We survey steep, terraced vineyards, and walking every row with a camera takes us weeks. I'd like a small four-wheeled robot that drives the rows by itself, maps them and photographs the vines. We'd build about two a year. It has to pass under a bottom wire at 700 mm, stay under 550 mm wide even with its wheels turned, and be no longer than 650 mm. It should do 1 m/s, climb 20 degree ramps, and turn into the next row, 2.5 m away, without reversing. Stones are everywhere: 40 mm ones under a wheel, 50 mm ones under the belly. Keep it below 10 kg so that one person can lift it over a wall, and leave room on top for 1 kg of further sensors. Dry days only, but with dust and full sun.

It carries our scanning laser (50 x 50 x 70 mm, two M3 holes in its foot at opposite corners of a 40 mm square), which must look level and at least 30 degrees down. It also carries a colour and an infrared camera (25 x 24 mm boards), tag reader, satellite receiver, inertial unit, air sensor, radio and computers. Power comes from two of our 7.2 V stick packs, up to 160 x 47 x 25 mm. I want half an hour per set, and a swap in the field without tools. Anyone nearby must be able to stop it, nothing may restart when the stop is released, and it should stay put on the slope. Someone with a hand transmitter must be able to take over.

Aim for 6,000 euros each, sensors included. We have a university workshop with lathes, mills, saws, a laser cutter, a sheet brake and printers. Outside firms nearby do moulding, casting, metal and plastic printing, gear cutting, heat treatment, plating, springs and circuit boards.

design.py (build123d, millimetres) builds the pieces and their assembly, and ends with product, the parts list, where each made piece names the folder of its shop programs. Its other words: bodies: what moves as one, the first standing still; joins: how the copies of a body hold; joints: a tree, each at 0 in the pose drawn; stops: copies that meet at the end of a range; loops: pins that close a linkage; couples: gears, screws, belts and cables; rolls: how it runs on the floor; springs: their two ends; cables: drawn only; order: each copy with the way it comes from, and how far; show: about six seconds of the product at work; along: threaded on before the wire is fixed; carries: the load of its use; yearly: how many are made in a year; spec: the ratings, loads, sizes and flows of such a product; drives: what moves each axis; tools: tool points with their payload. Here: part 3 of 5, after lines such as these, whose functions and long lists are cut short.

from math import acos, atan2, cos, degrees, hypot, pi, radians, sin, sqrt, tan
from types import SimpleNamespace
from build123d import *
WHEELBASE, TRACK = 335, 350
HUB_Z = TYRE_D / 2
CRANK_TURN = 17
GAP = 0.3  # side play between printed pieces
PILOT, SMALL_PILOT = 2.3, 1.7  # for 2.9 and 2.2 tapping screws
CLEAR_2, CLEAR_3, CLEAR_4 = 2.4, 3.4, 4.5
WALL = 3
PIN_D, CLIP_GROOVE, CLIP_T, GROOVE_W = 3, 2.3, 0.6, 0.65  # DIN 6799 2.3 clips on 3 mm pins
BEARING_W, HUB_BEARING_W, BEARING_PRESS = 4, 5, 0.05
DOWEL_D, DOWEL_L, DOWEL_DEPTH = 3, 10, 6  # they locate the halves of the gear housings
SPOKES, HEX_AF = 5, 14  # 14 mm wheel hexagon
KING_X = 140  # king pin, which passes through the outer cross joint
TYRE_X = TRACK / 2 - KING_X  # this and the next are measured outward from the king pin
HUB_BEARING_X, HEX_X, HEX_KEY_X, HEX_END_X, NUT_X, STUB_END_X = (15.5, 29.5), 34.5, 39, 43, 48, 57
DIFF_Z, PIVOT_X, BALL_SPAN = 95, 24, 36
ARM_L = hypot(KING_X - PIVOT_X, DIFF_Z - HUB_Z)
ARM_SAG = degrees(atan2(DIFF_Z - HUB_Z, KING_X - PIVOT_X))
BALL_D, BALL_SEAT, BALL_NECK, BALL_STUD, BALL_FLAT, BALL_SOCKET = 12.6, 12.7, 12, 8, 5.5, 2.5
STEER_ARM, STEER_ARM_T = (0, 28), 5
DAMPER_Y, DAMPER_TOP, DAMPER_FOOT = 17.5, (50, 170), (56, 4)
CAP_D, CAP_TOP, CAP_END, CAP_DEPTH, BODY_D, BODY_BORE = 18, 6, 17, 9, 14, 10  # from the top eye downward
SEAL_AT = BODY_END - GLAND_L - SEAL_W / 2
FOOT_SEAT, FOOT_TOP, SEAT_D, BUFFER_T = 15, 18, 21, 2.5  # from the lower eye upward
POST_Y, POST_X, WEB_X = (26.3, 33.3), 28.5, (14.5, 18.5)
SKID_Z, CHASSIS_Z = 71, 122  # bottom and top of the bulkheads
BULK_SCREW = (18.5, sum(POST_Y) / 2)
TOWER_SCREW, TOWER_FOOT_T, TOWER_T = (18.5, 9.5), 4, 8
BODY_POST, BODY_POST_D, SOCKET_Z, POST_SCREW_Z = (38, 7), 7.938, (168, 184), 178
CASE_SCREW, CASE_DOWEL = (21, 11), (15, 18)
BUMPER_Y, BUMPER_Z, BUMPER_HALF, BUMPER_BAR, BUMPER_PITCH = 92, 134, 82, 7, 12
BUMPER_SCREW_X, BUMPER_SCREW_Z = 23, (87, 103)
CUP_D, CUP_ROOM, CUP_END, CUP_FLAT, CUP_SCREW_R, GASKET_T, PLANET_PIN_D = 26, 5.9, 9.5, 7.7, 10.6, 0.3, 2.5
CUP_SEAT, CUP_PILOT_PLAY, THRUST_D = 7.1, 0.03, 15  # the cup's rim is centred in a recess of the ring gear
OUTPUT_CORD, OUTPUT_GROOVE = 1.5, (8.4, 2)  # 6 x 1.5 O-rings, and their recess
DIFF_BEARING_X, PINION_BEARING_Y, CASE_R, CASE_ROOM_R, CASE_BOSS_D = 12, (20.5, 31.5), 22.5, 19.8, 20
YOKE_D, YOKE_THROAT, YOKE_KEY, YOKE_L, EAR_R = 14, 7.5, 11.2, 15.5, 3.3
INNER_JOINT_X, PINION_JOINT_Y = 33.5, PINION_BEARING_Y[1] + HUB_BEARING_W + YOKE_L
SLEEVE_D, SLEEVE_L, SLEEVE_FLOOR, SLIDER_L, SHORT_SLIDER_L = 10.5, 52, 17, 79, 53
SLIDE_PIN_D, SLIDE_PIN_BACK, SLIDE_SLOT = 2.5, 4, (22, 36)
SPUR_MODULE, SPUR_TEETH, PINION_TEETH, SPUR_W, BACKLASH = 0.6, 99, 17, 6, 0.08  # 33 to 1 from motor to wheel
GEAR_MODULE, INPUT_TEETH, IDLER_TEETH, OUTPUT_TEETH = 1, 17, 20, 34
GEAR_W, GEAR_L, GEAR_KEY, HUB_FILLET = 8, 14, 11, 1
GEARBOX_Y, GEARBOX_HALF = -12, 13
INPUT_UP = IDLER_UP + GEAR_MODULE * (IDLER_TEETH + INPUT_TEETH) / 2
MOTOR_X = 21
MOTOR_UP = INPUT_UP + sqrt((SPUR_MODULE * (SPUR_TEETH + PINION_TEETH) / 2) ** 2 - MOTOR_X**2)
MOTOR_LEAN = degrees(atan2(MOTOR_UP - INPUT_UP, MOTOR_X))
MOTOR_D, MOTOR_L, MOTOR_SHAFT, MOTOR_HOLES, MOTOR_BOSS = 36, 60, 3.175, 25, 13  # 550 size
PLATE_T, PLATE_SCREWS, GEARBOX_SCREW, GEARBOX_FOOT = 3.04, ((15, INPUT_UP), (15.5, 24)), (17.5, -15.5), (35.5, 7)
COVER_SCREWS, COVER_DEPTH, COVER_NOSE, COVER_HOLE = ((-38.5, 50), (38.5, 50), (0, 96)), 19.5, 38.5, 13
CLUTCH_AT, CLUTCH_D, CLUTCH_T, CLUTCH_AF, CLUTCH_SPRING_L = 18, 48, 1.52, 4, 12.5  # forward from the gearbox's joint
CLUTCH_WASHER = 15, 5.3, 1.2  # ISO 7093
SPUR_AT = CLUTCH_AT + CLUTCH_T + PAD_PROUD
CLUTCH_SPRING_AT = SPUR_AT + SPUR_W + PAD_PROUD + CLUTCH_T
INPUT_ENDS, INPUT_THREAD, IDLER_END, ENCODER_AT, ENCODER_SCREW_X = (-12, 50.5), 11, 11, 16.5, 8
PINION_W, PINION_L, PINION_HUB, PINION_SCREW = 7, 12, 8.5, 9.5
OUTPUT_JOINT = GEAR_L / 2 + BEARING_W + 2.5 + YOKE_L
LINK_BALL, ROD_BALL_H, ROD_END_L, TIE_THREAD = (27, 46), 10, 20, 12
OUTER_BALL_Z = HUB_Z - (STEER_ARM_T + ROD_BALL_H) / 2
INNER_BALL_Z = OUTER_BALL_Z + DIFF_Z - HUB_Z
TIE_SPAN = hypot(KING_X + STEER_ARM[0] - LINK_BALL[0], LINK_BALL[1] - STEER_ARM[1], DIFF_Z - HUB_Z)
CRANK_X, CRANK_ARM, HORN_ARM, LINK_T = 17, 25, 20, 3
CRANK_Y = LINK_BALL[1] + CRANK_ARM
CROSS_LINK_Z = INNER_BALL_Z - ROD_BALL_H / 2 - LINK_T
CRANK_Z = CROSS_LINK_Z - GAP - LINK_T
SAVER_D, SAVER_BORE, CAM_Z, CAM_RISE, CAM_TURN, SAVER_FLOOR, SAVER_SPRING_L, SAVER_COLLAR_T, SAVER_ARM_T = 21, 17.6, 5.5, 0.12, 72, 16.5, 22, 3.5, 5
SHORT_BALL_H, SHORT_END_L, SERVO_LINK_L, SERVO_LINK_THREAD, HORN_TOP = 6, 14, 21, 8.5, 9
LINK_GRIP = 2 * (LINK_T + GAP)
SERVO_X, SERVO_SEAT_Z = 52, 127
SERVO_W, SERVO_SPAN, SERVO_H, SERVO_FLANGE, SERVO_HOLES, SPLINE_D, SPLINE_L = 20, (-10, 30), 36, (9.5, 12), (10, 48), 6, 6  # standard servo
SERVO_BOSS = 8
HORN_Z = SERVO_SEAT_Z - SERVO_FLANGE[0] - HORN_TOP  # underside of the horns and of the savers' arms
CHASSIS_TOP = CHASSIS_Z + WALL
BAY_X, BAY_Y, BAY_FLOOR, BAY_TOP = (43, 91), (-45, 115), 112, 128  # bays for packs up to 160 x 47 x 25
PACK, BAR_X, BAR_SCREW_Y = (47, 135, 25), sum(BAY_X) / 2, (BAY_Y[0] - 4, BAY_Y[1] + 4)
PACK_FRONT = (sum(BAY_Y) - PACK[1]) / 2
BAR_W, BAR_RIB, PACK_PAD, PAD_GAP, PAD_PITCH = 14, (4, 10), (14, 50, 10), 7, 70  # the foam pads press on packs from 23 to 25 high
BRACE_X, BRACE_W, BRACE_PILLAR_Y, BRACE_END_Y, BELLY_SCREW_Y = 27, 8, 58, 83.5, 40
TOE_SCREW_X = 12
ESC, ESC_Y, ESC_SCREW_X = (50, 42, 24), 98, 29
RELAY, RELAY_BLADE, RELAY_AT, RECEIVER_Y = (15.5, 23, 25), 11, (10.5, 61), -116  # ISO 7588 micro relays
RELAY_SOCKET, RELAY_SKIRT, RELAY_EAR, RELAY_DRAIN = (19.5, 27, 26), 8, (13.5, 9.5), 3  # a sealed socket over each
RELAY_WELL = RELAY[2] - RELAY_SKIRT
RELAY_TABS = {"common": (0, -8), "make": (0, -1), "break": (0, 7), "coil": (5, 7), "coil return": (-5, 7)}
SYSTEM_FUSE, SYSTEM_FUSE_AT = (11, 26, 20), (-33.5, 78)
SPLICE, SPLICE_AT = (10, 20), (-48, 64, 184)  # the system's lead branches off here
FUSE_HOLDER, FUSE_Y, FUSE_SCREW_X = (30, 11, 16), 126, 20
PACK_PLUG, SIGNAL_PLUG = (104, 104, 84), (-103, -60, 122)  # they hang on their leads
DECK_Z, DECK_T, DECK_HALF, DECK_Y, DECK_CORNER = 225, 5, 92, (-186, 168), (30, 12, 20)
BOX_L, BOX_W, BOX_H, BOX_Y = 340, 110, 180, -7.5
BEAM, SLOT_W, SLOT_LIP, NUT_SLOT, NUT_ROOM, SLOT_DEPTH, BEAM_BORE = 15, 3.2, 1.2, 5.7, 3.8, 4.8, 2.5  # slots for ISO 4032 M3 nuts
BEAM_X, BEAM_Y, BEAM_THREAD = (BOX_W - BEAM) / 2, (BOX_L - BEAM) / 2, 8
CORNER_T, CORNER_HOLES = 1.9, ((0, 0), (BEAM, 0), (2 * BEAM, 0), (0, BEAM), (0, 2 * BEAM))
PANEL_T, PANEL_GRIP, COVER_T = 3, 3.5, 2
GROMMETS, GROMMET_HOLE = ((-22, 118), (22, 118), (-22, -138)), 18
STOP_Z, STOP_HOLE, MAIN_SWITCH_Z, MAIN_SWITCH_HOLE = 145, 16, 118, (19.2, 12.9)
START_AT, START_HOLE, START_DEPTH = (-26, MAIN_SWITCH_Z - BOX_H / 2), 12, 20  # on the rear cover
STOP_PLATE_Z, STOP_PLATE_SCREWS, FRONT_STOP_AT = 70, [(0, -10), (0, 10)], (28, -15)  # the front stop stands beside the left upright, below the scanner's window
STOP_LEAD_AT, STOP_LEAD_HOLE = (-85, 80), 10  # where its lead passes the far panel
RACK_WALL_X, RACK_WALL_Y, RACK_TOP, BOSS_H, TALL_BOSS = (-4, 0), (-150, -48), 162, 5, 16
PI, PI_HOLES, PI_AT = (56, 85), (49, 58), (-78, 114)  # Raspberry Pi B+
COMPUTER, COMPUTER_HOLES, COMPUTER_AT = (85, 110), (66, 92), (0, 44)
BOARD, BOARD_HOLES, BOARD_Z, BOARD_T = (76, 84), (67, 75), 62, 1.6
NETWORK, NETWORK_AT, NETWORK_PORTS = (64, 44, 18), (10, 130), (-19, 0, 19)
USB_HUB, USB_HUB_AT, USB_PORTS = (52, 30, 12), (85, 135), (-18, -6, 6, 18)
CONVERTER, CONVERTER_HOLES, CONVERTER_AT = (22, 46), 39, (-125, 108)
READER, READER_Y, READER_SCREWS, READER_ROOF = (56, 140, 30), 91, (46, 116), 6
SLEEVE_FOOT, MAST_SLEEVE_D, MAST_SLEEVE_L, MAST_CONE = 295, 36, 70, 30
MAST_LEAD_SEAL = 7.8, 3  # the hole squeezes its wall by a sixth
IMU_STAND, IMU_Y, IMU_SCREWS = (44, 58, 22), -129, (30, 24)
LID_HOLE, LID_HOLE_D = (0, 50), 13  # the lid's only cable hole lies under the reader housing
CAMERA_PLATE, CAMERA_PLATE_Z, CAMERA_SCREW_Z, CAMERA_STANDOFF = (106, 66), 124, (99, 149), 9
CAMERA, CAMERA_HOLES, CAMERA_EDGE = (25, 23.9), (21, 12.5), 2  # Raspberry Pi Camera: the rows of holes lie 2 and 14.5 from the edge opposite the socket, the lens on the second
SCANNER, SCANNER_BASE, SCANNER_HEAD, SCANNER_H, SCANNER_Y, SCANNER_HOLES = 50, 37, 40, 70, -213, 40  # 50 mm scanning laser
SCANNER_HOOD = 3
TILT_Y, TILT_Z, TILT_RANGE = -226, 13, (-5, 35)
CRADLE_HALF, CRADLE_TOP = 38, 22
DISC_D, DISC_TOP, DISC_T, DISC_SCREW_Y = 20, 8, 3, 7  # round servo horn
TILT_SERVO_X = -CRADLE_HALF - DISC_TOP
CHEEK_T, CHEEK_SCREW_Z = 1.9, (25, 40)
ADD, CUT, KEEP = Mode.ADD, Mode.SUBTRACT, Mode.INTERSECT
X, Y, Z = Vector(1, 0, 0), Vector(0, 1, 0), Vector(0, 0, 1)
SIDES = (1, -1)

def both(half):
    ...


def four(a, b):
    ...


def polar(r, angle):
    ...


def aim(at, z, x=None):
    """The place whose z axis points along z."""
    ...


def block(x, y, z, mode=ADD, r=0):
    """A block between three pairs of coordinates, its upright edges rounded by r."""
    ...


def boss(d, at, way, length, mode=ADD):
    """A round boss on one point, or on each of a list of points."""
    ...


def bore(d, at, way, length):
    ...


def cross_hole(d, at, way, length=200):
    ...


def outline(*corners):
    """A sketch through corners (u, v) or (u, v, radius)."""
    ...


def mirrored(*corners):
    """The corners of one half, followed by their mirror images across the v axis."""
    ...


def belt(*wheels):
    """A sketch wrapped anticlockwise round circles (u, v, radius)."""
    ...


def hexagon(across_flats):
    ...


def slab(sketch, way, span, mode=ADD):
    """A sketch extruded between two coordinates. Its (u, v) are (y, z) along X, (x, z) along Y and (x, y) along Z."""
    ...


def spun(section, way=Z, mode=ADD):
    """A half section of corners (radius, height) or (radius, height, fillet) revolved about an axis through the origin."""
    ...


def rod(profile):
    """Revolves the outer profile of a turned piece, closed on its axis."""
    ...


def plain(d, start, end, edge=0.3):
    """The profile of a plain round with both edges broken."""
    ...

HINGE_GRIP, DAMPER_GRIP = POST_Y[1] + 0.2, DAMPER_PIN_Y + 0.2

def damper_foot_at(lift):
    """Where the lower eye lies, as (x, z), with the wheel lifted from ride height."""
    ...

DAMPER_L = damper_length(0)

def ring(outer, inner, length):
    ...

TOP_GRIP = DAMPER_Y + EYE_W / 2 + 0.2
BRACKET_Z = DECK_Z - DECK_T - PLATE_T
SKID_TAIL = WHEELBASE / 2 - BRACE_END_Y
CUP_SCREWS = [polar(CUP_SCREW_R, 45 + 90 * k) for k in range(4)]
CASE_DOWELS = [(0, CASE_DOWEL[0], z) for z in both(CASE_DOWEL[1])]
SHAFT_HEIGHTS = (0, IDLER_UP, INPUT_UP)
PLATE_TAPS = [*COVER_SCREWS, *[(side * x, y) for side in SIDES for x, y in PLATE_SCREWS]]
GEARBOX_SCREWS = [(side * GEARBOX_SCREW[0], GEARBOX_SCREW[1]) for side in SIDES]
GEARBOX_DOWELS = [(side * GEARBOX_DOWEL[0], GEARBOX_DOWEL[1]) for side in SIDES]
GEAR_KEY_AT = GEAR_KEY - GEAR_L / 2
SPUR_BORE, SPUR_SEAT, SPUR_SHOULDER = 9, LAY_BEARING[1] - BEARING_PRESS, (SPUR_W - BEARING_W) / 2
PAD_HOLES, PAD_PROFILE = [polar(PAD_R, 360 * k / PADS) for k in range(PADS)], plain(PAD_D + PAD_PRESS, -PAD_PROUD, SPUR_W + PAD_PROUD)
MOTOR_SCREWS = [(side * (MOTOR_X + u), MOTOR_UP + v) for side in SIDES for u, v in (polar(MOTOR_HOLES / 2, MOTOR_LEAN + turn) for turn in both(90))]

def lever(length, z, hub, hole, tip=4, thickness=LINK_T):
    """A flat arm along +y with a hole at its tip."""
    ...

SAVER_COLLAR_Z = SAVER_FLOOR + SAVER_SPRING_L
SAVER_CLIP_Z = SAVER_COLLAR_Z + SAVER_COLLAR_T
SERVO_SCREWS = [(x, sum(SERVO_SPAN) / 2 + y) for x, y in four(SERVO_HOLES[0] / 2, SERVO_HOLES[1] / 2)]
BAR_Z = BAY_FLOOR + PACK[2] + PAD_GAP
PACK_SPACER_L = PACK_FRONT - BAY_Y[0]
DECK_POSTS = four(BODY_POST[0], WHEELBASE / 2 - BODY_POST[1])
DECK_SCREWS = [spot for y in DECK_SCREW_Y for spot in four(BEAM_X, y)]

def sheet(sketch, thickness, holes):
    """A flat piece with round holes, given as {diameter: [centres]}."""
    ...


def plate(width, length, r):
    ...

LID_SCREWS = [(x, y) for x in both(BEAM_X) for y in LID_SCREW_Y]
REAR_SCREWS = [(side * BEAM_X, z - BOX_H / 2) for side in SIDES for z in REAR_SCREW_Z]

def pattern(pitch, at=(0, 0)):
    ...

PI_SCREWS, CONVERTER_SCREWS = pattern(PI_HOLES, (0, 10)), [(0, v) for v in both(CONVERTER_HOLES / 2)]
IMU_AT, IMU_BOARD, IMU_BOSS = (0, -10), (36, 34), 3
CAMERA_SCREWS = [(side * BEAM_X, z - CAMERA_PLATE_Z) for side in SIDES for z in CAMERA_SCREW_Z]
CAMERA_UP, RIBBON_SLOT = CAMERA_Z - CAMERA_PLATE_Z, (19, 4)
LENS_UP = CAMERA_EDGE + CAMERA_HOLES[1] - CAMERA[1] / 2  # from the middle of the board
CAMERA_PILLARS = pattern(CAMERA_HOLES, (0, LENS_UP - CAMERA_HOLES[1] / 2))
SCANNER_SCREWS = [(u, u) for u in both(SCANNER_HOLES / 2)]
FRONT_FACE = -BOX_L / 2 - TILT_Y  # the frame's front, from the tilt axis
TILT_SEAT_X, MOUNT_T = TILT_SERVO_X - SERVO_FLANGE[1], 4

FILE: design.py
def make_tilt_mount():
    """Holds the tilt servo beside the cradle; the origin is on the tilt axis. The servo slides up into a fork, with its fixed lead outside the wall."""
    wall, top = (TILT_SEAT_X - SERVO_BOSS, TILT_SEAT_X), CHEEK_SCREW_Z[1] - TILT_Z + 6
    half = (SERVO_SPAN[1] - SERVO_SPAN[0]) / 2 + GAP
    with BuildPart() as mount:
        slab(outline((FRONT_FACE, -12), (FRONT_FACE, top - 12), (FRONT_FACE - 26, top - 12, 6), (SERVO_SPAN[0] - 9, 17, 4), (SERVO_SPAN[0] - 9, -12, 3)), X, wall)
        block((wall[0], BEAM - BOX_W / 2), (FRONT_FACE - MOUNT_T, FRONT_FACE), (-12, top))
        fork_gap = outline(*mirrored((half + 1, -12), (half, -11), (half, SERVO_W / 2 + GAP)))
        slab(Pos(sum(SERVO_SPAN) / 2, 0) * fork_gap, X, wall, CUT)
        cross_hole(PILOT, [(0, y, z) for z, y in SERVO_SCREWS], X)
        cross_hole(CLEAR_3, [(-BEAM_X, 0, z - TILT_Z) for z in CHEEK_SCREW_Z], Y)
    return mount.part


CHEEK_X = CRADLE_HALF + GAP
CHEEK_TOP, CHEEK_FOOT, CHEEK_NOSE = CHEEK_SCREW_Z[1] - TILT_Z + 7, CHEEK_SCREW_Z[0] - TILT_Z - 7, -34


def cheek_outline(rear):
    """The cheek's side, as (y, z) about the tilt axis, back to y = rear."""
    return [(rear, CHEEK_FOOT), (rear, CHEEK_TOP), (FRONT_FACE - 12, CHEEK_TOP, 4), (16, 18, 10), (CHEEK_NOSE, 18, 2), (CHEEK_NOSE, -9, 2), (16, -9, 10), (FRONT_FACE - 12, CHEEK_FOOT, 4)]


def make_tilt_cheek():
    """Bent sheet: the cradle's far pivot."""
    t, y = CHEEK_T, FRONT_FACE
    with BuildPart() as cheek:
        slab(outline((CHEEK_X, y - 10), (CHEEK_X + t, y - 10), (CHEEK_X + t, y - t, t), (BOX_W / 2, y - t), (BOX_W / 2, y), (CHEEK_X, y, 2 * t)), Z, (CHEEK_FOOT, CHEEK_TOP))
        slab(outline(*cheek_outline(y - 2 * t)), X, (CHEEK_X, CHEEK_X + t))
        cross_hole(PIN_D + 0.2, (0, 0, 0), X)
        cross_hole(CLEAR_3, [(BEAM_X, 0, z - TILT_Z) for z in CHEEK_SCREW_Z], Y)
    return cheek.part


# ======================================================================== Bought units
def make_motor_can():
    """550 motor: its face at z = 0, with two M3 holes 25 apart."""
    with BuildPart() as can:
        rod([(5.5, -MOTOR_L - 3), (6.5, -MOTOR_L), (MOTOR_D / 2 - 1, -MOTOR_L), (MOTOR_D / 2, 1 - MOTOR_L), (MOTOR_D / 2, 4 - MOTOR_L), (MOTOR_D / 2 - 0.6, 4.5 - MOTOR_L), (MOTOR_D / 2, 5 - MOTOR_L),
             (MOTOR_D / 2, 9 - MOTOR_L), (MOTOR_D / 2 + 1, 9 - MOTOR_L), (MOTOR_D / 2 + 1, -16), (MOTOR_D / 2, -16),
             (MOTOR_D / 2, -1), (MOTOR_D / 2 - 1, 0), (MOTOR_BOSS / 2, 0), *plain(MOTOR_BOSS, 0, 4, 0.5)[2:]])
        for side in SIDES:
            block((side * 13, side * 13.8), both(2.4), (-MOTOR_L - 6, -MOTOR_L))
            block((side * 16, side * 19), both(5), (-11, -6), CUT)
        bore(MOTOR_SHAFT + 0.05, (0, 0, 4), -Z, MOTOR_L + 4)
        bore(25, (0, 0, -8), -Z, MOTOR_L - 14)
        bore(3, [(0, y) for y in both(MOTOR_HOLES / 2)], -Z, 6.5)
    return can.part


def make_motor_rotor():
    with BuildPart() as rotor:
        rod(plain(MOTOR_SHAFT, 1 - MOTOR_L, 19.5))
        boss(24, (0, 0, -8.2), -Z, MOTOR_L - 14.4)
        block((MOTOR_SHAFT / 2 - 0.4, MOTOR_SHAFT), both(MOTOR_SHAFT), (8, 20), CUT)
    return rotor.part


def make_servo_case():
    """Standard servo: the output's face at z = 0, four holes on 48 x 10."""
    with BuildPart() as case:
        block(both(SERVO_W / 2), SERVO_SPAN, (-SERVO_H, 0), r=2)
        for z in (-15, 6 - SERVO_H):
            seam(SERVO_W, SERVO_SPAN, 2, z)
        block(both(SERVO_W / 2 - 1), (SERVO_SPAN[0] - 7.5, SERVO_SPAN[1] + 7.5), [-z for z in SERVO_FLANGE], r=1.5)
        boss(13, (0, 0, 0), Z, 1)
        bore(SPLINE_D + 0.05, (0, 0, 1), -Z, 12)
        bore(10, (0, 0, -3), -Z, 3.1)
        cross_hole(3.2, SERVO_SCREWS, Z)
        bore(4.5, [(x, sum(SERVO_SPAN) / 2 + y, -SERVO_H) for x, y in four(7, 17)], Z, 1.5)
    return case.part


def spline(play=0):
    """The 25-tooth servo spline."""
    return outline(*[polar(SPLINE_D / 2 - 0.3 * (k % 2) + play, 360 * k / 50) for k in range(50)])


def make_servo_output():
    with BuildPart() as output:
        boss(SPLINE_D, (0, 0, 1), -Z, 11)
        slab(spline(), Z, (1, SPLINE_L))
        boss(9.5, (0, 0, -3.05), -Z, 3)
        bore(3, (0, 0, SPLINE_L), -Z, 7)
    return output.part


def horn_hub(d, top):
    boss(d, (0, 0, 1.5), Z, top - 1.5)
    slab(spline(0.01), Z, (0, SPLINE_L), CUT)
    cross_hole(3.2, (0, 0, 0), Z)


def make_servo_horn():
    with BuildPart() as horn:
        lever(HORN_ARM, HORN_TOP - LINK_T, 5.5, 3)
        horn_hub(9, HORN_TOP)
    return horn.part


def make_disc_horn():
    with BuildPart() as horn:
        boss(DISC_D, (0, 0, DISC_TOP), -Z, DISC_T)
        horn_hub(9, DISC_TOP)
        cross_hole(3, [(0, y, 0) for y in both(DISC_SCREW_Y)], Z)
    return horn.part


def make_rod_end():
    """Its eye lies in the xy plane, and its M4 shank points along +x."""
    with BuildPart() as end:
        boss(11, (0, 0, -1.8), Z, 3.6)
        spun([(0, 4), (1.8, 4), (1.8, 6.5), (3.5, 10), (3.5, ROD_END_L), (0, ROD_END_L)], X)
        Sphere(4.03, mode=CUT)
        bore(4, (ROD_END_L, 0, 0), -X, 10)
    return end.part


def make_rod_ball():
    with BuildPart() as ball:
        Sphere(4)
        rod([(2.7, -ROD_BALL_H / 2), (2.1, -3.6), (2.1, 3.6), (2.7, ROD_BALL_H / 2)])
        cross_hole(3.05, (0, 0, 0), Z)
    return ball.part


def make_short_end():
    """The M3 rod end, laid out like the M4 one."""
    with BuildPart() as end:
        boss(8.6, (0, 0, -1.3), Z, 2.6)
        spun([(0, 3), (1.3, 3), (1.3, 4.5), (2.7, 6.5), (2.7, SHORT_END_L), (0, SHORT_END_L)], X)
        Sphere(2.93, mode=CUT)
        bore(3, (SHORT_END_L, 0, 0), -X, 8)
    return end.part


def make_short_ball():
    with BuildPart() as ball:
        Sphere(2.9)
        rod([(2.3, -SHORT_BALL_H / 2), (1.9, -2.3), (1.9, 2.3), (2.3, SHORT_BALL_H / 2)])
        cross_hole(3.05, (0, 0, 0), Z)
    return ball.part


def make_battery_pack():
    with BuildPart() as pack:
        slab(plate(PACK[0], PACK[2], PACK[2] / 2 - 1.5).moved(Pos(0, PACK[2] / 2)), Y, (0, PACK[1]))
        chamfer(pack.edges().filter_by(Plane.XZ), 1.5)
    return pack.part


def make_speed_controller():
    width, length, height = ESC
    with BuildPart() as unit:
        block(both(width / 2), both(length / 2), (0, height), r=3)
        block(both(ESC_SCREW_X + 4), both(4), (0, WALL), r=3)
        with Locations((0, 0, height)), GridLocations(5, 0, 8, 1):
            Box(3, length - 10, 16, mode=CUT)
        cross_hole(3.2, [(x, 0) for x in both(ESC_SCREW_X)], Z)
    return unit.part


def cased(size, r=2):
    """A small unit in a plain case, standing on z = 0."""
    with BuildPart() as unit:
        block(both(size[0] / 2), both(size[1] / 2), (0, size[2]), r=r)
        chamfer(unit.faces().sort_by(Axis.Z)[-1].edges(), 0.8)
    return unit.part


def relay_blades(z, thickness, mode=ADD):
    for x, y in RELAY_TABS.values():
        with Locations((x, y, z)):
            Box(*((thickness, 4.8) if x else (6.3, thickness)), RELAY_BLADE, align=(Align.CENTER, Align.CENTER, Align.MIN), mode=mode)


def make_relay():
    with BuildPart() as unit:
        add(cased(RELAY))
        relay_blades(RELAY[2], 0.8)
    return unit.part


def make_relay_socket():
    """Its skirt seals on the relay's case, and the blades' pattern keys it. Each blade has a chamber of its own, shut by the seal of one lead or by a blind plug."""
    with BuildPart() as socket:
        add(cased(RELAY_SOCKET))
        slab(belt((0, RELAY_EAR[1], 3.5), (*RELAY_EAR, 3.5)), Z, (0, WALL))
        slab(plate(RELAY[0] + 0.1, RELAY[1] + 0.1, 2), Z, (0, RELAY_SKIRT), CUT)
        relay_blades(RELAY_SKIRT, 0.76, CUT)
        boss(4.6, [(x, y, RELAY_SOCKET[2]) for x, y in RELAY_TABS.values()], Z, 1)
        cross_hole(3.2, RELAY_EAR, Z)
    return socket.part


def make_splice():
    """Takes one lead at one end and two at the other."""
    with BuildPart() as sleeve:
        rod(plain(SPLICE[0], *both(SPLICE[1] / 2), 0.8))
        slab(belt((-2, 0, 1.75), (2, 0, 1.75)), Z, (0, SPLICE[1]), CUT)
        bore(3.5, (0, 0, 0), -Z, SPLICE[1])
    return sleeve.part


def socketed(size, ports, socket):
    """A cased unit with a row of sockets (width, length, depth) in its face."""
    with BuildPart() as unit:
        add(cased(size))
        with Locations(*[(x, 0, size[2]) for x in ports]):
            Box(*socket, align=(Align.CENTER, Align.CENTER, Align.MAX), mode=CUT)
    return unit.part


def seam(width, span, r, z):
    """The joint line round a case whose upright edges are rounded by r."""
    with BuildSketch(Plane.XY.offset(z), mode=Mode.PRIVATE) as line, Locations((0, sum(span) / 2)):
        Rectangle(width + 2, span[1] - span[0] + 2)
        RectangleRounded(width - 0.8, span[1] - span[0] - 0.8, r - 0.4, mode=CUT)
    extrude(line.sketch, 0.5, mode=CUT)


FUSE_SEAT = FUSE_HOLDER[2] - 8


def make_fuse_holder():
    with BuildPart() as unit:
        add(cased(FUSE_HOLDER))
        block(both(FUSE_SCREW_X + 4), both(4), (0, WALL), r=3)
        block(both(9.7), both(2.7), (FUSE_SEAT, FUSE_HOLDER[2]), CUT)
        for side in SIDES:
            block((side * 2, side * 7.25), both(0.31), (FUSE_SEAT - 7, FUSE_SEAT), CUT)
        cross_hole(3.2, [(x, 0) for x in both(FUSE_SCREW_X)], Z)
    return unit.part


def make_fuse():
    """ISO 8820-3 blade fuse, 19.1 x 5.1."""
    with BuildPart() as fuse:
        block(both(9.55), both(2.55), (0, 12.3), r=0.8)
        for side in SIDES:
            block((side * 2, side * 7.25), both(0.33), (-6.5, 0))
    return fuse.part


def module(size, holes, hole_d, parts, thickness=BOARD_T):
    """A bought board with its chips and sockets, each given as (x, y, width, length, height)."""
    with BuildPart() as unit:
        add(sheet(plate(*size, 2), thickness, {hole_d: holes} if holes else {}))
        for x, y, width, length, height in parts:
            block((x - width / 2, x + width / 2), (y - length / 2, y + length / 2), (thickness, thickness + height))
    return unit.part


def make_camera_computer():
    return module(PI, PI_SCREWS, 2.75, [(0, 12, 12, 12, 1.5), (24.5, 10, 5, 50, 8.5), (-17.5, -32, 16, 21, 13.5), (1, -34, 13, 17, 15.5), (19, -34, 13, 17, 15.5), (-22, 10.5, 11, 15, 6.5), (-16.5, -4, 22, 3.5, 5.5), (0, 38.5, 22, 3.5, 5.5), (-25, 31, 5, 8, 3)])


def make_main_computer():
    return module(COMPUTER, pattern(COMPUTER_HOLES), 3.2, [(0, 5, 40, 40, 14), (-40, 0, 2.5, 70, 8.5), (40, 0, 2.5, 70, 8.5), (-14, -46, 13, 17, 15.5), (8, -44, 16, 21, 13.5), (0, 48, 9, 14, 11)])


def make_converter():
    return module(CONVERTER, CONVERTER_SCREWS, 2.6, [(0, 0, 12, 12, 7), (0, 11.5, 16, 7, 10), (0, -11.5, 16, 7, 10)])


def make_camera():
    top = CAMERA[1] / 2
    with BuildPart() as camera:
        add(module(CAMERA, CAMERA_PILLARS, 2, [(0, LENS_UP, 8.5, 8.5, 3), (0, LENS_UP - 9, 8, 9.5, 1.5)], 1))
        boss(7, (0, LENS_UP, 4), Z, 2)
        bore(3, (0, LENS_UP, 6), -Z, 0.5)
        block(both(10.5), (top - 5.5, top), (-2.8, 0))  # the ribbon's socket
    return camera.part


def make_scanner_base():
    with BuildPart() as base:
        add(cased((SCANNER, SCANNER, SCANNER_BASE), 1.5))
        seam(SCANNER, both(SCANNER / 2), 1.5, 8)
        block((-SCANNER / 2 - SCANNER_HOOD, -SCANNER / 2), (-4, 21), (10, 19), r=1)  # hood over the sockets
        bore(3, SCANNER_SCREWS, Z, 6)
    return base.part


def make_scanner_head():
    with BuildPart() as head:
        r, top = SCANNER_HEAD / 2, SCANNER_H
        rod([(r + 1.5, SCANNER_BASE), (r + 1.5, SCANNER_BASE + 2.5), (r, SCANNER_BASE + 3), (r - 1, top - 9), (r, top - 9), (r, top, 2)])
    return head.part


def make_antenna_foot():
    with BuildPart() as foot:
        rod([(3, -12), (3, 0), (5, 0), (5, 10)])
    return foot.part


def make_antenna():
    with BuildPart() as tip:
        rod([(9, 10, 2), (9, 36, 6)])
    return tip.part


def make_stop_switch():
    """Latching mushroom button for a 16 mm hole, the panel's face at z = 0."""
    with BuildPart() as button:
        rod([(STOP_HOLE / 2, -30), (STOP_HOLE / 2, 0), (11, 0), (11, 4), (6, 4), (6, 10), (15, 10), (15, 17, 5)])
    return button.part


def make_start_button():
    """Flat push button for a 12 mm hole, the panel's face at z = 0."""
    with BuildPart() as button:
        rod([(START_HOLE / 2, -START_DEPTH), (START_HOLE / 2, 0), (8.5, 0), (8.5, 3, 1), (4.5, 3), (4.5, 4.5, 0.8)])
    return button.part


def make_main_switch():
    with BuildPart() as switch:
        block(both(9.5), both(6.35), (-11, 0))
        block(both(10.5), both(7.5), (0, 2))
        slab(outline((-8.3, 2), (8.3, 2), (8.3, 5), (-8.3, 3)), Y, both(5))
        for x in both(3.5):
            block((x - 0.4, x + 0.4), both(2.4), (-17, -11))
    return switch.part


PLUG_POLE = 3.5


def make_pack_plug():
    """A mated pair of keyed plugs on two leads, which run along z."""
    with BuildPart() as pair:
        slab(outline((-7.5, -4.5, 1), (5, -4.5), (7.5, -2), (7.5, 2), (5, 4.5), (-7.5, 4.5, 1)), Z, both(8))
        cross_hole(3.5, [(x, 0) for x in both(PLUG_POLE)], Z)
    return pair.part


def make_signal_plug():
    with BuildPart() as pair:
        block(both(4), both(6), both(11), r=2)
        cross_hole(4, (0, 0, 0), Z)
    return pair.part


def grommet_ring(hole, sheet_t):
    with BuildPart() as ring_:
        r = hole / 2
        spun([(r - 2, -2, 1), (r + 0.9, -2, 1), (r + 0.9, 0), (r, 0), (r, sheet_t), (r + 1.9, sheet_t), (r + 1.9, sheet_t + 2, 1), (r - 2, sheet_t + 2, 1)])
    return ring_.part


def make_mast_lead_seal():
    """Shuts the reader housing's roof round the radio's lead."""
    return ring(*MAST_LEAD_SEAL, READER_ROOF)


def make_cover_plug():
    """Blind grommet."""
    with BuildPart() as plug_:
        r = COVER_HOLE / 2
        rod([(r, -3), (r + 0.8, -2), (r, -2), (r, 0), (r + 2, 0), (r + 2, 1.5, 1)])
    return plug_.part


# ======================================================================== Standard parts
def headed(head, d, length, key=0, depth=0):
    """A screw from its head's profile, with the shank along -z and a hexagon socket."""
    with BuildPart() as screw:
        rod([*plain(d, -length, 0, 0.12 * d)[:2], *head])
        slab(hexagon(key), Z, (head[-1][1] - depth, head[-1][1]), CUT)
    return screw.part


def button_screw(length, d=3):
    return headed([(d / 2, 0), (0.95 * d, 0), (0.95 * d, 0.1 * d), (0.73 * d, 0.37 * d), (0.43 * d, 0.55 * d)], d, length, {3: 2, 4: 2.5}[d], 0.36 * d)


def cap_screw(length, d=3):
    head, key = {2: (3.8, 1.5), 3: (5.5, 2.5)}[d]
    return headed([(d / 2, 0), (head / 2, 0), (head / 2, 0.9 * d), (head / 2 - d / 12, d)], d, length, key, 0.53 * d)


def knurled_screw(length):
    with BuildPart() as screw:
        rod([*plain(3, -length, 0, 0.4)[:2], (1.5, 0), *plain(12, 0, 2.5)])
    return screw.part


def set_screw(length):
    return headed([(1.5, 0)], 3, length, 1.5, 1.2)


def tapping_screw(d, length):
    with BuildPart() as screw:
        rod([(0.1 * d, -length), (d / 2, 0.8 * d - length), (d / 2, 0), (0.95 * d, 0), (0.95 * d, 0.48 * d), (0.62 * d, 0.83 * d)])
        with BuildSketch(Plane.XY.offset(0.83 * d)):
            Rectangle(d, 0.22 * d)
            Rectangle(0.22 * d, d)
        extrude(amount=-0.45 * d, mode=CUT)
    return screw.part


def nut(d, across_flats, height, collar=0):
    with BuildPart() as hexagonal:
        slab(hexagon(across_flats), Z, (0, height))
        if collar:
            boss(0.93 * across_flats, (0, 0, height), Z, collar)
        cross_hole(d, (0, 0, 0), Z)
    return hexagonal.part


def make_sprung_nut():
    """Slot nut with a spring ball, which bears on the slot's floor and keeps the nut where it is pushed."""
    with BuildPart() as sprung:
        block((-3, 6), both(2.75), (0, 2.4), r=0.5)
        with Locations((3.8, 0, SLOT_LIP + 2.4 - SLOT_DEPTH + 1.17)):
            Sphere(1.2)
        cross_hole(3, (0, 0, 0), Z)
    return sprung.part


def dowel(d, length):
    with BuildPart() as pin:
        rod(plain(d, 0, length, d / 10))
    return pin.part


def spring_pin(d, length):
    with BuildPart() as pin:
        rod(plain(d + 0.05, 0, length))
        cross_hole(0.6 * d, (0, 0, 0), Z)
        block((0, d), both(0.1), (0, length), CUT)
    return pin.part


def e_clip(groove, outside, thickness):
    with BuildPart() as clip:
        add(ring(outside, groove, thickness))
        slab(outline((0, -0.4 * groove), (outside / 2, -0.55 * groove), (outside / 2, 0.55 * groove), (0, 0.4 * groove)), Z, (0, thickness), CUT)
    return clip.part


def insert(d, length):
    with BuildPart() as bush:
        boss(d + 1, (0, 0, 0), -Z, length)
        cross_hole(d, (0, 0, 0), Z)
    return bush.part


def o_ring(inside, cord):
    with BuildPart() as seal:
        Torus((inside + cord) / 2, cord / 2)
    return seal.part


def bearing_rings(size, width=BEARING_W):
    """Inner and outer ring of a sealed ball bearing."""
    race = size[0] + 0.32 * (size[1] - size[0])
    return ring(race, size[0], width), ring(size[1], race + 0.04, width)


# ======================================================================== Places
def point(place, *at):
    return (place * Pos(*at)).position


def heading(place, way=Z):
    return point(place, *way) - place.position


def on(places, spots, z=0, way=Z):
    """A place at each spot (x, y) of each of the places, its axis along way."""
    return [place * aim((*spot, z), way) for place in places for spot in spots]


def meshed(teeth, phase, toward, mate):
    """How far the mate is turned, to mesh with a wheel that sees it in that direction."""
    return (toward + 180 + 180 / mate + (toward - phase) * teeth / mate) % (360 / mate)


FRONT, REAR = Pos(0, -WHEELBASE / 2, 0), Pos(0, WHEELBASE / 2, 0) * Rot(0, 0, 180)
MODULES = FRONT, REAR
DIFFS = [module_ * Pos(0, 0, DIFF_Z) for module_ in MODULES]
LINK_SHIFT = Vector(polar(CRANK_ARM, -90 - CRANK_TURN)) + Y * CRANK_ARM


def corner(name, axle, side):
    """The places of one wheel's suspension; in its flank, +x points outward."""
    base, shift = MODULES[axle], LINK_SHIFT if axle == 0 else Vector()
    flank, king = base * Rot(0, 0, 90 - 90 * side), Vector(side * KING_X, 0, HUB_Z)
    inner, arm = Vector(side * LINK_BALL[0], LINK_BALL[1], INNER_BALL_Z) + shift, Vector(side * STEER_ARM[0], STEER_ARM[1], OUTER_BALL_Z - HUB_Z)
    reach, radius = hypot((inner - king).X, (inner - king).Y), hypot(*STEER_ARM)
    spread = acos((radius**2 + reach**2 - TIE_SPAN**2 + (DIFF_Z - HUB_Z) ** 2) / (2 * radius * reach))
    steer = degrees(atan2((inner - king).Y, (inner - king).X) - side * spread - atan2(arm.Y, arm.X))
    outer, upright = king + arm.rotate(Axis.Z, steer), base * Pos(king) * Rot(0, 0, steer) * Rot(0, 90 - 90 * side, 0)
    foot_x, foot_z = damper_foot_at(0)
    lean = Rot(0, -degrees(atan2(foot_x - DAMPER_TOP[0], DAMPER_TOP[1] - foot_z)), 0)
    joints = Vector(INNER_JOINT_X, 0, DIFF_Z), Vector(KING_X, 0, HUB_Z)
    along, tie = (joints[1] - joints[0]).normalized(), (outer - inner).normalized()
    level = lambda way: (Z - way * way.Z).normalized()
    return SimpleNamespace(
        name=name, axle=axle, flank=flank, upright=upright, hub=upright * aim((0, 0, 0), X, Z * side),
        arms=[flank * Pos(PIVOT_X, 0, DIFF_Z + z) * Rot(0, ARM_SAG, 0) for z in both(BALL_SPAN / 2)],
        dampers=[flank * Pos(DAMPER_TOP[0], y, DAMPER_TOP[1]) * lean for y in both(DAMPER_Y)],
        yokes=[flank * aim(joints[0], -X, Z), upright * aim((0, 0, 0), X, Z)], crosses=[flank * aim(joint, Z, Y) for joint in joints],
        sleeve=flank * aim(joints[0], along, Y), slider=flank * aim(joints[1], -along, Y),
        balls=[base * Pos(inner), base * Pos(outer)], rod=base * aim((inner + outer) / 2, tie),
        ends=[base * aim(inner, level(tie), tie), base * aim(outer, level(tie), -tie)])

CORNERS = [corner("front left", 0, 1), corner("front right", 0, -1), corner("rear right", 1, 1), corner("rear left", 1, -1)]
DAMPERS = [top for c in CORNERS for top in c.dampers]
FEET = [top * Pos(0, 0, -DAMPER_L) for top in DAMPERS]
ARM_ENDS = [arm * aim((ARM_L, 0, 0), X) for c in CORNERS for arm in c.arms]
WHEELS = [c.hub * Pos(0, 0, TYRE_X) for c in CORNERS]
TYRES = [wheel if heading(wheel).X > 0 else wheel * Rot(180, 0, 0) for wheel in WHEELS]

CUPS = [diff * aim((0, 0, 0), X, Y) for diff in DIFFS]
RINGS = [diff * aim((0, 0, 0), -X, Y) for diff in DIFFS]
BEVELS = [diff * aim((0, 0, 0), Y, X) for diff in DIFFS]
SIDE_GEARS = [c.flank * aim((0, 0, DIFF_Z), X, Y) for c in CORNERS]
CENTRE_JOINTS = [(point(diff, 0, PINION_JOINT_Y, 0), Vector(0, GEARBOX_Y + way * OUTPUT_JOINT, DIFF_Z), Y * way) for diff, way in zip(DIFFS, (-1, 1))]
YOKES = [yoke for c in CORNERS for yoke in c.yokes] + [aim(at, out * way, Z) for outer, inner, out in CENTRE_JOINTS for at, way in ((inner, -1), (outer, 1))]
CROSSES = [cross for c in CORNERS for cross in c.crosses] + [aim(at, Z, X) for outer, inner, _ in CENTRE_JOINTS for at in (inner, outer)]

SLEEVES = [c.sleeve for c in CORNERS] + [aim(inner, out, X) for _, inner, out in CENTRE_JOINTS]
SLIDERS = [c.slider for c in CORNERS] + [aim(outer, -out, X) for outer, _, out in CENTRE_JOINTS]
SHORT = 4  # the front centre shaft
BALL_CAPS = [c.upright * aim((0, 0, z), X) for c in CORNERS for z in both(BALL_SPAN / 2)]

GEARBOX = aim((0, GEARBOX_Y, DIFF_Z), -Y, X)
IDLER_PHASE = meshed(OUTPUT_TEETH, 0, 90, IDLER_TEETH)
INPUT_PHASE = meshed(IDLER_TEETH, IDLER_PHASE, 90, INPUT_TEETH)
OUTPUT, IDLER, INPUT = SHAFTS = [GEARBOX * Pos(0, y, 0) * Rot(0, 0, phase) for y, phase in zip(SHAFT_HEIGHTS, (0, IDLER_PHASE, INPUT_PHASE))]
MOTOR_WAYS = (MOTOR_X, MOTOR_LEAN), (-MOTOR_X, 180 - MOTOR_LEAN)
MOTORS = [GEARBOX * Pos(x, MOTOR_UP, GEARBOX_HALF) * Rot(0, 0, toward) for x, toward in MOTOR_WAYS]
ROTORS = [GEARBOX * Pos(x, MOTOR_UP, GEARBOX_HALF) * Rot(0, 0, meshed(SPUR_TEETH, INPUT_PHASE, toward, PINION_TEETH)) for x, toward in MOTOR_WAYS]
PINIONS = [rotor * Pos(0, 0, SPUR_AT - 0.5 - GEARBOX_HALF) for rotor in ROTORS]
PLATE_FACE = GEARBOX_HALF + PLATE_T
ENCODER = GEARBOX * Pos(0, INPUT_UP, -ENCODER_AT - BOARD_T)

CRANKS = [FRONT * Pos(side * CRANK_X, CRANK_Y, CRANK_Z) * Rot(0, 0, -CRANK_TURN) for side in SIDES]
CROSS_LINK = FRONT * Pos(LINK_SHIFT) * Pos(0, LINK_BALL[1], CROSS_LINK_Z)
BOX = Pos(0, BOX_Y, DECK_Z)
TILT = BOX * Pos(0, TILT_Y, TILT_Z)
SERVOS = [FRONT * Pos(side * SERVO_X, CRANK_Y, SERVO_SEAT_Z - SERVO_FLANGE[0]) * Rot(0, 180, 0) for side in SIDES] + [TILT * aim((TILT_SERVO_X, 0, 0), X, -Z)]
HORNS = [servo * Rot(0, 0, CRANK_TURN) for servo in SERVOS[:2]]
SHORT_BALLS = [ball for crank, horn in zip(CRANKS, HORNS) for ball in (crank * Pos(0, HORN_ARM, HORN_Z - CRANK_Z - SHORT_BALL_H / 2), horn * aim((0, HORN_ARM, HORN_TOP + SHORT_BALL_H / 2), -Z))]
SHORT_ENDS = [aim(ball.position, Z, X * way) for ball, way in zip(SHORT_BALLS, (1, -1, -1, 1))]
LINK_PINS = [*on([CROSS_LINK], [(side * CRANK_X, 0) for side in SIDES], LINK_T), TILT * aim((CHEEK_X + CHEEK_T, 0, 0), X, Z)]
TOE_BLOCK = REAR * Pos(0, LINK_BALL[1], SKID_Z)
BUMPER_MOUNT, BUMPER = DIFFS[1] * Pos(0, -POST_Y[1], 0), REAR * Pos(0, -BUMPER_Y - 0.5, BUMPER_Z)
HINGE_PINS = [arm * aim((0, 0, 0), Y, -X) for c in CORNERS for arm in c.arms]
DAMPER_PINS = [c.arms[0] * aim((DAMPER_FOOT[0], 0, DAMPER_FOOT[1]), Y, -X) for c in CORNERS]
TOWER_PINS = [c.flank * aim((DAMPER_TOP[0], 0, DAMPER_TOP[1]), Y, -Z) for c in CORNERS]
BAR_SCREWS = [(x, y) for x in both(BAR_X) for y in BAR_SCREW_Y]
BAYS = [Pos(x, sum(BAY_Y) / 2, BAY_FLOOR) for x in both(BAR_X)]
BRACKETS = [Pos(x, y, BRACKET_Z + PLATE_T * (x * y < 0)) * aim((0, 0, 0), Z * x * y, X * x) for x, y in DECK_POSTS]
RELAYS = [Pos(side * RELAY_AT[0], RELAY_AT[1], CHASSIS_TOP) * Rot(0, 0, 90 - 90 * side) for side in (-1, 1)]
ORIGIN = Pos(0, 0, 0)

LEVELS = BEAM / 2, BOX_H - BEAM / 2
LID, BACK = BOX * Pos(0, 0, BOX_H), BOX * aim((0, BOX_L / 2, BOX_H / 2), Y, -X)
CAMERAS = BOX * aim((0, -BOX_L / 2 - CAMERA_STANDOFF, CAMERA_PLATE_Z), -Y, X)
HOLDER, SCANNER_FOOT = CAMERAS * Pos(0, CAMERA_UP, PANEL_T), TILT * Pos(0, SCANNER_Y - TILT_Y, CRADLE_TOP)
READER_FOOT, IMU_FOOT = LID * Pos(0, READER_Y, COVER_T), LID * Pos(0, IMU_Y, COVER_T)
MAST_SLEEVE = BOX * Pos(0, READER_Y, SLEEVE_FOOT)
POWER_BOARD = BOX * aim((0, BOX_L / 2 - CAMERA_STANDOFF, BOARD_Z), -Y, X)
IMU = IMU_FOOT * Pos(*IMU_AT, WALL + IMU_BOSS)
CHEEK_SCREWS = [[BOX * aim((x, -BOX_L / 2, z), -Y, Z) for z in CHEEK_SCREW_Z] for x in both(BEAM_X)]
FRONT_STOP = BOX * aim((BEAM_X, -BOX_L / 2, STOP_PLATE_Z), -Y, X)


def corner_plate(side, end, level):
    inward = Z if level == LEVELS[0] else -Z
    return BOX * aim((side * BOX_W / 2, end * BEAM_Y, level), X * side, -Y * end if -side * end == inward.Z else inward)


def on_rack(at, side, height=BOSS_H):
    return BOX * aim((RACK_WALL_X[side > 0] + side * height, *at), X * side, Y * side)


def clips(pins, grip):
    return [pin * Rot(turn, 0, 0) * Pos(0, 0, grip + 0.02) for pin in pins for turn in (0, 180)]


CORNER_PLATES = [corner_plate(side, end, level) for level in LEVELS for side, end in four(1, 1)]
# Where a screw enters a slot: on the bar's face, z outward and x along the slot.
SLOTS = [
    *[plate_ * Pos(u, v, 0) * Rot(0, 0, 90 * (u == 0)) for plate_ in CORNER_PLATES for u, v in CORNER_HOLES[1:]],
    *[aim((x, y, DECK_Z), -Z, Y) for x, y in DECK_SCREWS],
    *[LID * aim((x, y, 0), Z, Y) for x, y in LID_SCREWS],
    *[BACK * aim((x, y, 0), Z, Y) for x, y in REAR_SCREWS],
    *[CAMERAS * aim((x, y, -CAMERA_STANDOFF), Z, Y) for x, y in CAMERA_SCREWS],
    *CHEEK_SCREWS[0], *CHEEK_SCREWS[1],
    *[FRONT_STOP * aim((*spot, 0), Z, Y) for spot in STOP_PLATE_SCREWS],
]
NUTS, PLAIN_NUTS = [slot * Pos(0, 0, -SLOT_LIP - 2.4) for slot in SLOTS], 4 * len(CORNER_PLATES)  # the others wait for their screws, and are sprung
PIS, CONVERTERS = [on_rack(PI_AT, side) for side in (-1, 1)], [on_rack(CONVERTER_AT, -1, TALL_BOSS), on_rack(CONVERTER_AT, 1)]
SWITCH, HUB = (BOX * aim((PANEL_T / 2 - BEAM_X, *at), X, Y) for at in (NETWORK_AT, USB_HUB_AT))

AT = {
    # Wheels
    "Tyre": TYRES, "Tyre foam": TYRES, "Rim": WHEELS,
    "Stub axle": [c.hub for c in CORNERS], "Wheel hex": [c.hub for c in CORNERS],
    "Hex pin": [c.hub * aim((0, -HEX_AF / 2, HEX_KEY_X), Y) for c in CORNERS],
    "Wheel washer": [c.hub * Pos(0, 0, NUT_X) for c in CORNERS], "Wheel nut": [c.hub * Pos(0, 0, NUT_X + 1) for c in CORNERS],
    # Suspension
    "Upright": [c.upright for c in CORNERS], "Ball cap": BALL_CAPS,
    "Lower wishbone": [c.arms[0] for c in CORNERS], "Upper wishbone": [c.arms[1] for c in CORNERS],
    "Pivot ball": ARM_ENDS, "Ball insert": [end * Pos(0, 0, -BALL_NECK) for end in ARM_ENDS],
    "Hinge pin": HINGE_PINS, "Damper pin": DAMPER_PINS, "Tower pin": TOWER_PINS,
    "Hinge clip": clips(HINGE_PINS, HINGE_GRIP), "Damper clip": clips(DAMPER_PINS, DAMPER_GRIP), "Tower clip": clips(TOWER_PINS, TOP_GRIP),
    "Damper cap": DAMPERS, "Damper body": DAMPERS, "Rod gland": DAMPERS, "Preload spacer": DAMPERS, "Rod seal": [top * Pos(0, 0, -SEAL_AT) for top in DAMPERS],
    "Cap seal": [top * aim((0, 0, CAP_DEPTH - CAP_END), -Z) for top in DAMPERS], "Damper rod": FEET, "Damper piston": FEET, "Damper foot": FEET,
    "Bump collar": [foot * Pos(0, 0, FOOT_TOP) for foot in FEET], "Damper spring": [foot * Pos(0, 0, FOOT_SEAT) for foot in FEET],
    # Axle modules
    "Bulkhead": [c.flank * Pos(0, 0, DIFF_Z) for c in CORNERS],
    "Case screw": [diff * aim((WEB_X[1], y, z), X) for diff in DIFFS for y, z in four(*CASE_SCREW)],
    "Case nut": [diff * aim((-WEB_X[1], y, z), -X, Y) for diff in DIFFS for y, z in four(*CASE_SCREW)],
    "Shock tower": [base * Pos(0, 0, CHASSIS_Z) for base in MODULES], "Tower screw": on(MODULES, four(*TOWER_SCREW), CHASSIS_Z + TOWER_FOOT_T),
    "Skid plate": [base * Pos(0, 0, SKID_Z) for base in MODULES],
    "Skid screw": [*on(MODULES, [*four(*BULK_SCREW), (BRACE_X, SKID_TAIL), (-BRACE_X, SKID_TAIL)], SKID_Z - WALL, -Z), *on([TOE_BLOCK], [(x, 0) for x in both(TOE_SCREW_X)], -WALL, -Z), *on([ORIGIN], four(BRACE_X, BELLY_SCREW_Y), SKID_Z - WALL, -Z)],
    "Bumper mount": [BUMPER_MOUNT], "Bumper": [BUMPER],
    "Bumper screw": [*[BUMPER_MOUNT * aim((x, -WALL, z - DIFF_Z), -Y) for x in both(BUMPER_SCREW_X) for z in BUMPER_SCREW_Z], *[BUMPER * aim((x, -2, 0), -Y) for x in both(14.5)]],
    # Differentials and shafts
    "Diff case": [diff * Rot(0, turn, 0) for diff in DIFFS for turn in (0, 180)], "Case dowel": [diff * aim((-DOWEL_L / 2, y, z), X) for diff in DIFFS for _, y, z in CASE_DOWELS],
    "Diff cup": CUPS, "Ring gear": RINGS, "Bevel pinion": BEVELS, "Side gear": SIDE_GEARS,
    "Diff gasket": [cup * Pos(0, 0, -CUP_SEAT) for cup in CUPS], "Diff screw": on(RINGS, CUP_SCREWS, CUP_END),
    "Planet gear": [diff * aim((0, 0, 0), Y * way, Z) for diff in DIFFS for way in SIDES], "Planet pin": [diff * aim((0, -12, 0), Y) for diff in DIFFS],
    "Output seal": [gear * Pos(0, 0, CUP_ROOM + OUTPUT_GROOVE[1] / 2) for gear in SIDE_GEARS],
    "Drive yoke": YOKES, "Yoke pin": [yoke * aim((0, -YOKE_D / 2, YOKE_KEY), Y) for yoke in YOKES],
    "Cross block": CROSSES, "Cross pin": CROSSES, "Lock pin": [cross * aim((-YOKE_D / 2, 0, 0), X) for cross in CROSSES],
    "Shaft sleeve": SLEEVES, "Shaft slider": SLIDERS[:SHORT] + SLIDERS[SHORT + 1:], "Short slider": [SLIDERS[SHORT]],
    "Slide pin": [place * aim((-5, 0, (SHORT_SLIDER_L if k == SHORT else SLIDER_L) - SLIDE_PIN_BACK), X) for k, place in enumerate(SLIDERS)],
    "Hub bearing": [*[c.hub * Pos(0, 0, x) for c in CORNERS for x in HUB_BEARING_X], *[bevel * Pos(0, 0, y) for bevel in BEVELS for y in PINION_BEARING_Y]],
    "Output bearing": [OUTPUT * Rot(turn, 0, 0) * Pos(0, 0, GEAR_L / 2) for turn in (0, 180)],
    "Diff bearing": [gear * Pos(0, 0, DIFF_BEARING_X) for gear in SIDE_GEARS],
    "Lay bearing": [*[shaft * Rot(turn, 0, 0) * Pos(0, 0, GEAR_L / 2) for shaft in (IDLER, INPUT) for turn in (0, 180)], INPUT * Pos(0, 0, SPUR_AT + SPUR_SHOULDER)],
    # Gearbox
    "Gearbox front": [GEARBOX], "Gearbox rear": [GEARBOX], "Gearbox dowel": on([GEARBOX], GEARBOX_DOWELS, -DOWEL_L / 2), "Output shaft": [OUTPUT], "Idler shaft": [IDLER], "Input shaft": [INPUT],
    "Output gear": [OUTPUT * Pos(0, 0, -GEAR_L / 2)], "Idler gear": [IDLER * Pos(0, 0, -GEAR_L / 2)], "Input gear": [INPUT * Pos(0, 0, -GEAR_L / 2)],
    "Gear pin": [shaft * aim((-5, 0, GEAR_KEY_AT), X) for shaft in SHAFTS],
    "Gearbox screw": on([GEARBOX], GEARBOX_SCREWS, -GEARBOX_HALF, -Z), "Plate screw": on([GEARBOX], PLATE_TAPS[3:], -GEARBOX_HALF, -Z),
    "Motor plate": [GEARBOX * Pos(0, 0, GEARBOX_HALF)], "Gear cover": [GEARBOX * Pos(0, 0, PLATE_FACE)], "Cover plug": [GEARBOX * Pos(0, INPUT_UP, PLATE_FACE + COVER_NOSE)], "Cover screw": on([GEARBOX], COVER_SCREWS, PLATE_FACE + WALL),
    "Motor can": MOTORS, "Motor rotor": ROTORS, "Motor screw": on([GEARBOX], MOTOR_SCREWS, PLATE_FACE),
    "Motor pinion": PINIONS, "Pinion screw": [pinion * aim((MOTOR_SHAFT / 2 - 0.4 + 4, 0, PINION_SCREW), X) for pinion in PINIONS],
    "Clutch plate": [INPUT * Pos(0, 0, z) for z in (CLUTCH_AT, CLUTCH_SPRING_AT - CLUTCH_T)], "Clutch pad": on([INPUT], PAD_HOLES, SPUR_AT),
    "Spur gear": [INPUT * Pos(0, 0, SPUR_AT)], "Clutch spring": [INPUT * Pos(0, 0, CLUTCH_SPRING_AT)],
    "Clutch washer": [INPUT * Pos(0, 0, CLUTCH_SPRING_AT + CLUTCH_SPRING_L)], "Clutch nut": [INPUT * Pos(0, 0, CLUTCH_SPRING_AT + CLUTCH_SPRING_L + CLUTCH_WASHER[2])],
    "Encoder magnet": [INPUT * Pos(0, 0, INPUT_ENDS[0] - 2)], "Encoder": [ENCODER], "Encoder screw": on([ENCODER], [(x, 0) for x in both(ENCODER_SCREW_X)], 0, -Z),
    # Steering
    "Bell crank": CRANKS, "Saver arm": CRANKS, "Saver spring": on(CRANKS, [(0, 0)], SAVER_FLOOR), "Saver collar": on(CRANKS, [(0, 0)], SAVER_COLLAR_Z),
    "Saver insert": on(CRANKS, [(0, HORN_ARM)], HORN_Z - CRANK_Z, -Z),
    "Saver clip": [crank * Pos(0, 0, SAVER_CLIP_Z) for crank in CRANKS], "Crank post": [crank * Pos(0, 0, -GAP) for crank in CRANKS],
    "Post screw": on(CRANKS, [(0, 0)], SKID_Z - WALL - CRANK_Z, -Z), "Post top screw": on(CRANKS, [(0, 0)], CHASSIS_TOP - CRANK_Z),
    "Cross link": [CROSS_LINK * Pos(0, 0, LINK_T - PLATE_T)], "Link pin": LINK_PINS, "Link clip": [pin * Pos(0, 0, -LINK_GRIP - CLIP_T - 0.02) for pin in LINK_PINS],
    "Servo link": [aim((near.position + far.position) / 2, X) for near, far in zip(SHORT_BALLS[::2], SHORT_BALLS[1::2])],
    "Short end": SHORT_ENDS, "Short ball": SHORT_BALLS, "Short screw": on(SHORT_BALLS, [(0, 0)], -SHORT_BALL_H / 2, -Z),
    "Servo case": SERVOS, "Servo output": HORNS + SERVOS[2:], "Servo horn": HORNS,
    "Servo screw": [*on(SERVOS[:2], SERVO_SCREWS, -SERVO_FLANGE[1], -Z), *on(SERVOS[2:], SERVO_SCREWS, -SERVO_FLANGE[0])],
    "Horn screw": [*on(HORNS, [(0, 0)], HORN_TOP), *on(SERVOS[2:], [(0, 0)], DISC_TOP)],
    "Tie rod": [c.rod for c in CORNERS], "Rod end": [end for c in CORNERS for end in c.ends], "Rod ball": [ball for c in CORNERS for ball in c.balls],
    "Link screw": [*on([c.balls[1] for c in CORNERS], [(0, 0)], -ROD_BALL_H / 2, -Z), *on([c.balls[0] for c in CORNERS[:2]], [(0, 0)], ROD_BALL_H / 2)],
    "Link nut": [*on([c.balls[1] for c in CORNERS], [(0, 0)], ROD_BALL_H / 2 + STEER_ARM_T), *on([c.balls[0] for c in CORNERS[:2]], [(0, 0)], -ROD_BALL_H / 2 - PLATE_T, -Z)],
    "Toe block": [TOE_BLOCK], "Toe insert": on([c.balls[0] for c in CORNERS[2:]], [(0, 0)], -ROD_BALL_H / 2), "Toe screw": on([c.balls[0] for c in CORNERS[2:]], [(0, 0)], ROD_BALL_H / 2),
    # Chassis
    "Chassis": [Pos(0, 0, CHASSIS_Z)], "Lower brace": [Pos(x, 0, SKID_Z) for x in both(BRACE_X)], "Belly plate": [Pos(0, 0, SKID_Z)],
    "Chassis screw": on([ORIGIN], [*four(BULK_SCREW[0], WHEELBASE / 2 - BULK_SCREW[1]), *four(BRACE_X, BRACE_PILLAR_Y)], CHASSIS_TOP),
    "Foot screw": on([Pos(0, GEARBOX_Y, 0)], four(*GEARBOX_FOOT), CHASSIS_Z, -Z),
    "Battery pack": [Pos(x, PACK_FRONT, BAY_FLOOR) for x in both(BAR_X)], "Battery bar": [Pos(x, 0, BAR_Z) for x in both(BAR_X)],
    "Pack pad": [bay * Pos(0, y, BAR_Z - BAY_FLOOR - PACK_PAD[2]) for bay in BAYS for y in both(PAD_PITCH / 2)],
    "Pack spacer": [bay * Pos(0, y, 0) for bay in BAYS for y in both((PACK[1] + PACK_SPACER_L) / 2)],
    "Bar insert": on([ORIGIN], BAR_SCREWS, BAR_Z), "Bar screw": on([ORIGIN], BAR_SCREWS, BAR_Z + WALL),
    "Fuse holder": [Pos(0, FUSE_Y, CHASSIS_TOP)], "Fuse": [Pos(0, FUSE_Y, CHASSIS_TOP + FUSE_SEAT)], "Fuse screw": on([ORIGIN], [(x, FUSE_Y) for x in both(FUSE_SCREW_X)], CHASSIS_TOP + WALL),
    "Speed controller": [Pos(0, ESC_Y, CHASSIS_TOP)], "Controller screw": on([ORIGIN], [(x, ESC_Y) for x in both(ESC_SCREW_X)], CHASSIS_TOP + WALL),
    "Relay": RELAYS, "Relay socket": [relay * Pos(0, 0, RELAY_WELL) for relay in RELAYS], "Relay screw": on(RELAYS, [RELAY_EAR], RELAY_WELL + WALL),
    "Splice": [aim(SPLICE_AT, X, -Y)], "System fuse": [Pos(*SYSTEM_FUSE_AT, CHASSIS_TOP)], "Receiver": [Pos(0, RECEIVER_Y, CHASSIS_TOP)],
    "Pack plug": [aim((x, *PACK_PLUG[1:]), -Y, X) for x in both(PACK_PLUG[0])], "Signal plug": [Pos(SIGNAL_PLUG)],
    # Deck and box
    "Deck": [Pos(0, 0, DECK_Z - DECK_T)], "Deck bracket": BRACKETS, "Deck post": on([ORIGIN], DECK_POSTS, SOCKET_Z[0]), "Deck post screw": on([ORIGIN], DECK_POSTS, DECK_Z - DECK_T),
    "Socket screw": [base * aim((x, -TOWER_T / 2, POST_SCREW_Z), -Y) for base in MODULES for x in both(BODY_POST[0])],
    "Grommet": on([BOX], GROMMETS, -DECK_T), "Deck screw": on([ORIGIN], DECK_SCREWS, BRACKET_Z, -Z),
    "Long bar": [BOX * aim((x, 0, z), Y, X) for z in LEVELS for x in both(BEAM_X)], "Cross bar": [BOX * aim((0, y, z), X, Y) for z in LEVELS for y in both(BEAM_Y)],
    "Upright bar": [BOX * Pos(x, y, BOX_H / 2) for x, y in four(BEAM_X, BEAM_Y)],
    "Corner plate": CORNER_PLATES, "Corner screw": on(CORNER_PLATES, CORNER_HOLES[1:], CORNER_T), "End screw": on(CORNER_PLATES, CORNER_HOLES[:1], CORNER_T),
    "Slot nut": NUTS[:PLAIN_NUTS], "Sprung nut": NUTS[PLAIN_NUTS:],
    "Window panel": [BOX * aim((-BEAM_X - PANEL_T / 2, 0, BOX_H / 2), X, Y)], "Far panel": [BOX * aim((BEAM_X - PANEL_T / 2, 0, BOX_H / 2), X, Y)],
    "Lid": [LID], "Lid grommet": on([LID], [LID_HOLE]), "Lid screw": on([LID], LID_SCREWS, COVER_T), "Rear cover": [BACK], "Rear screw": on([BACK], REAR_SCREWS, COVER_T),
    "Stop plate": [FRONT_STOP], "Stop plate screw": on([FRONT_STOP], STOP_PLATE_SCREWS, CORNER_T), "Panel grommet": [BOX * aim((BEAM_X - PANEL_T / 2, *STOP_LEAD_AT), X, Y)],
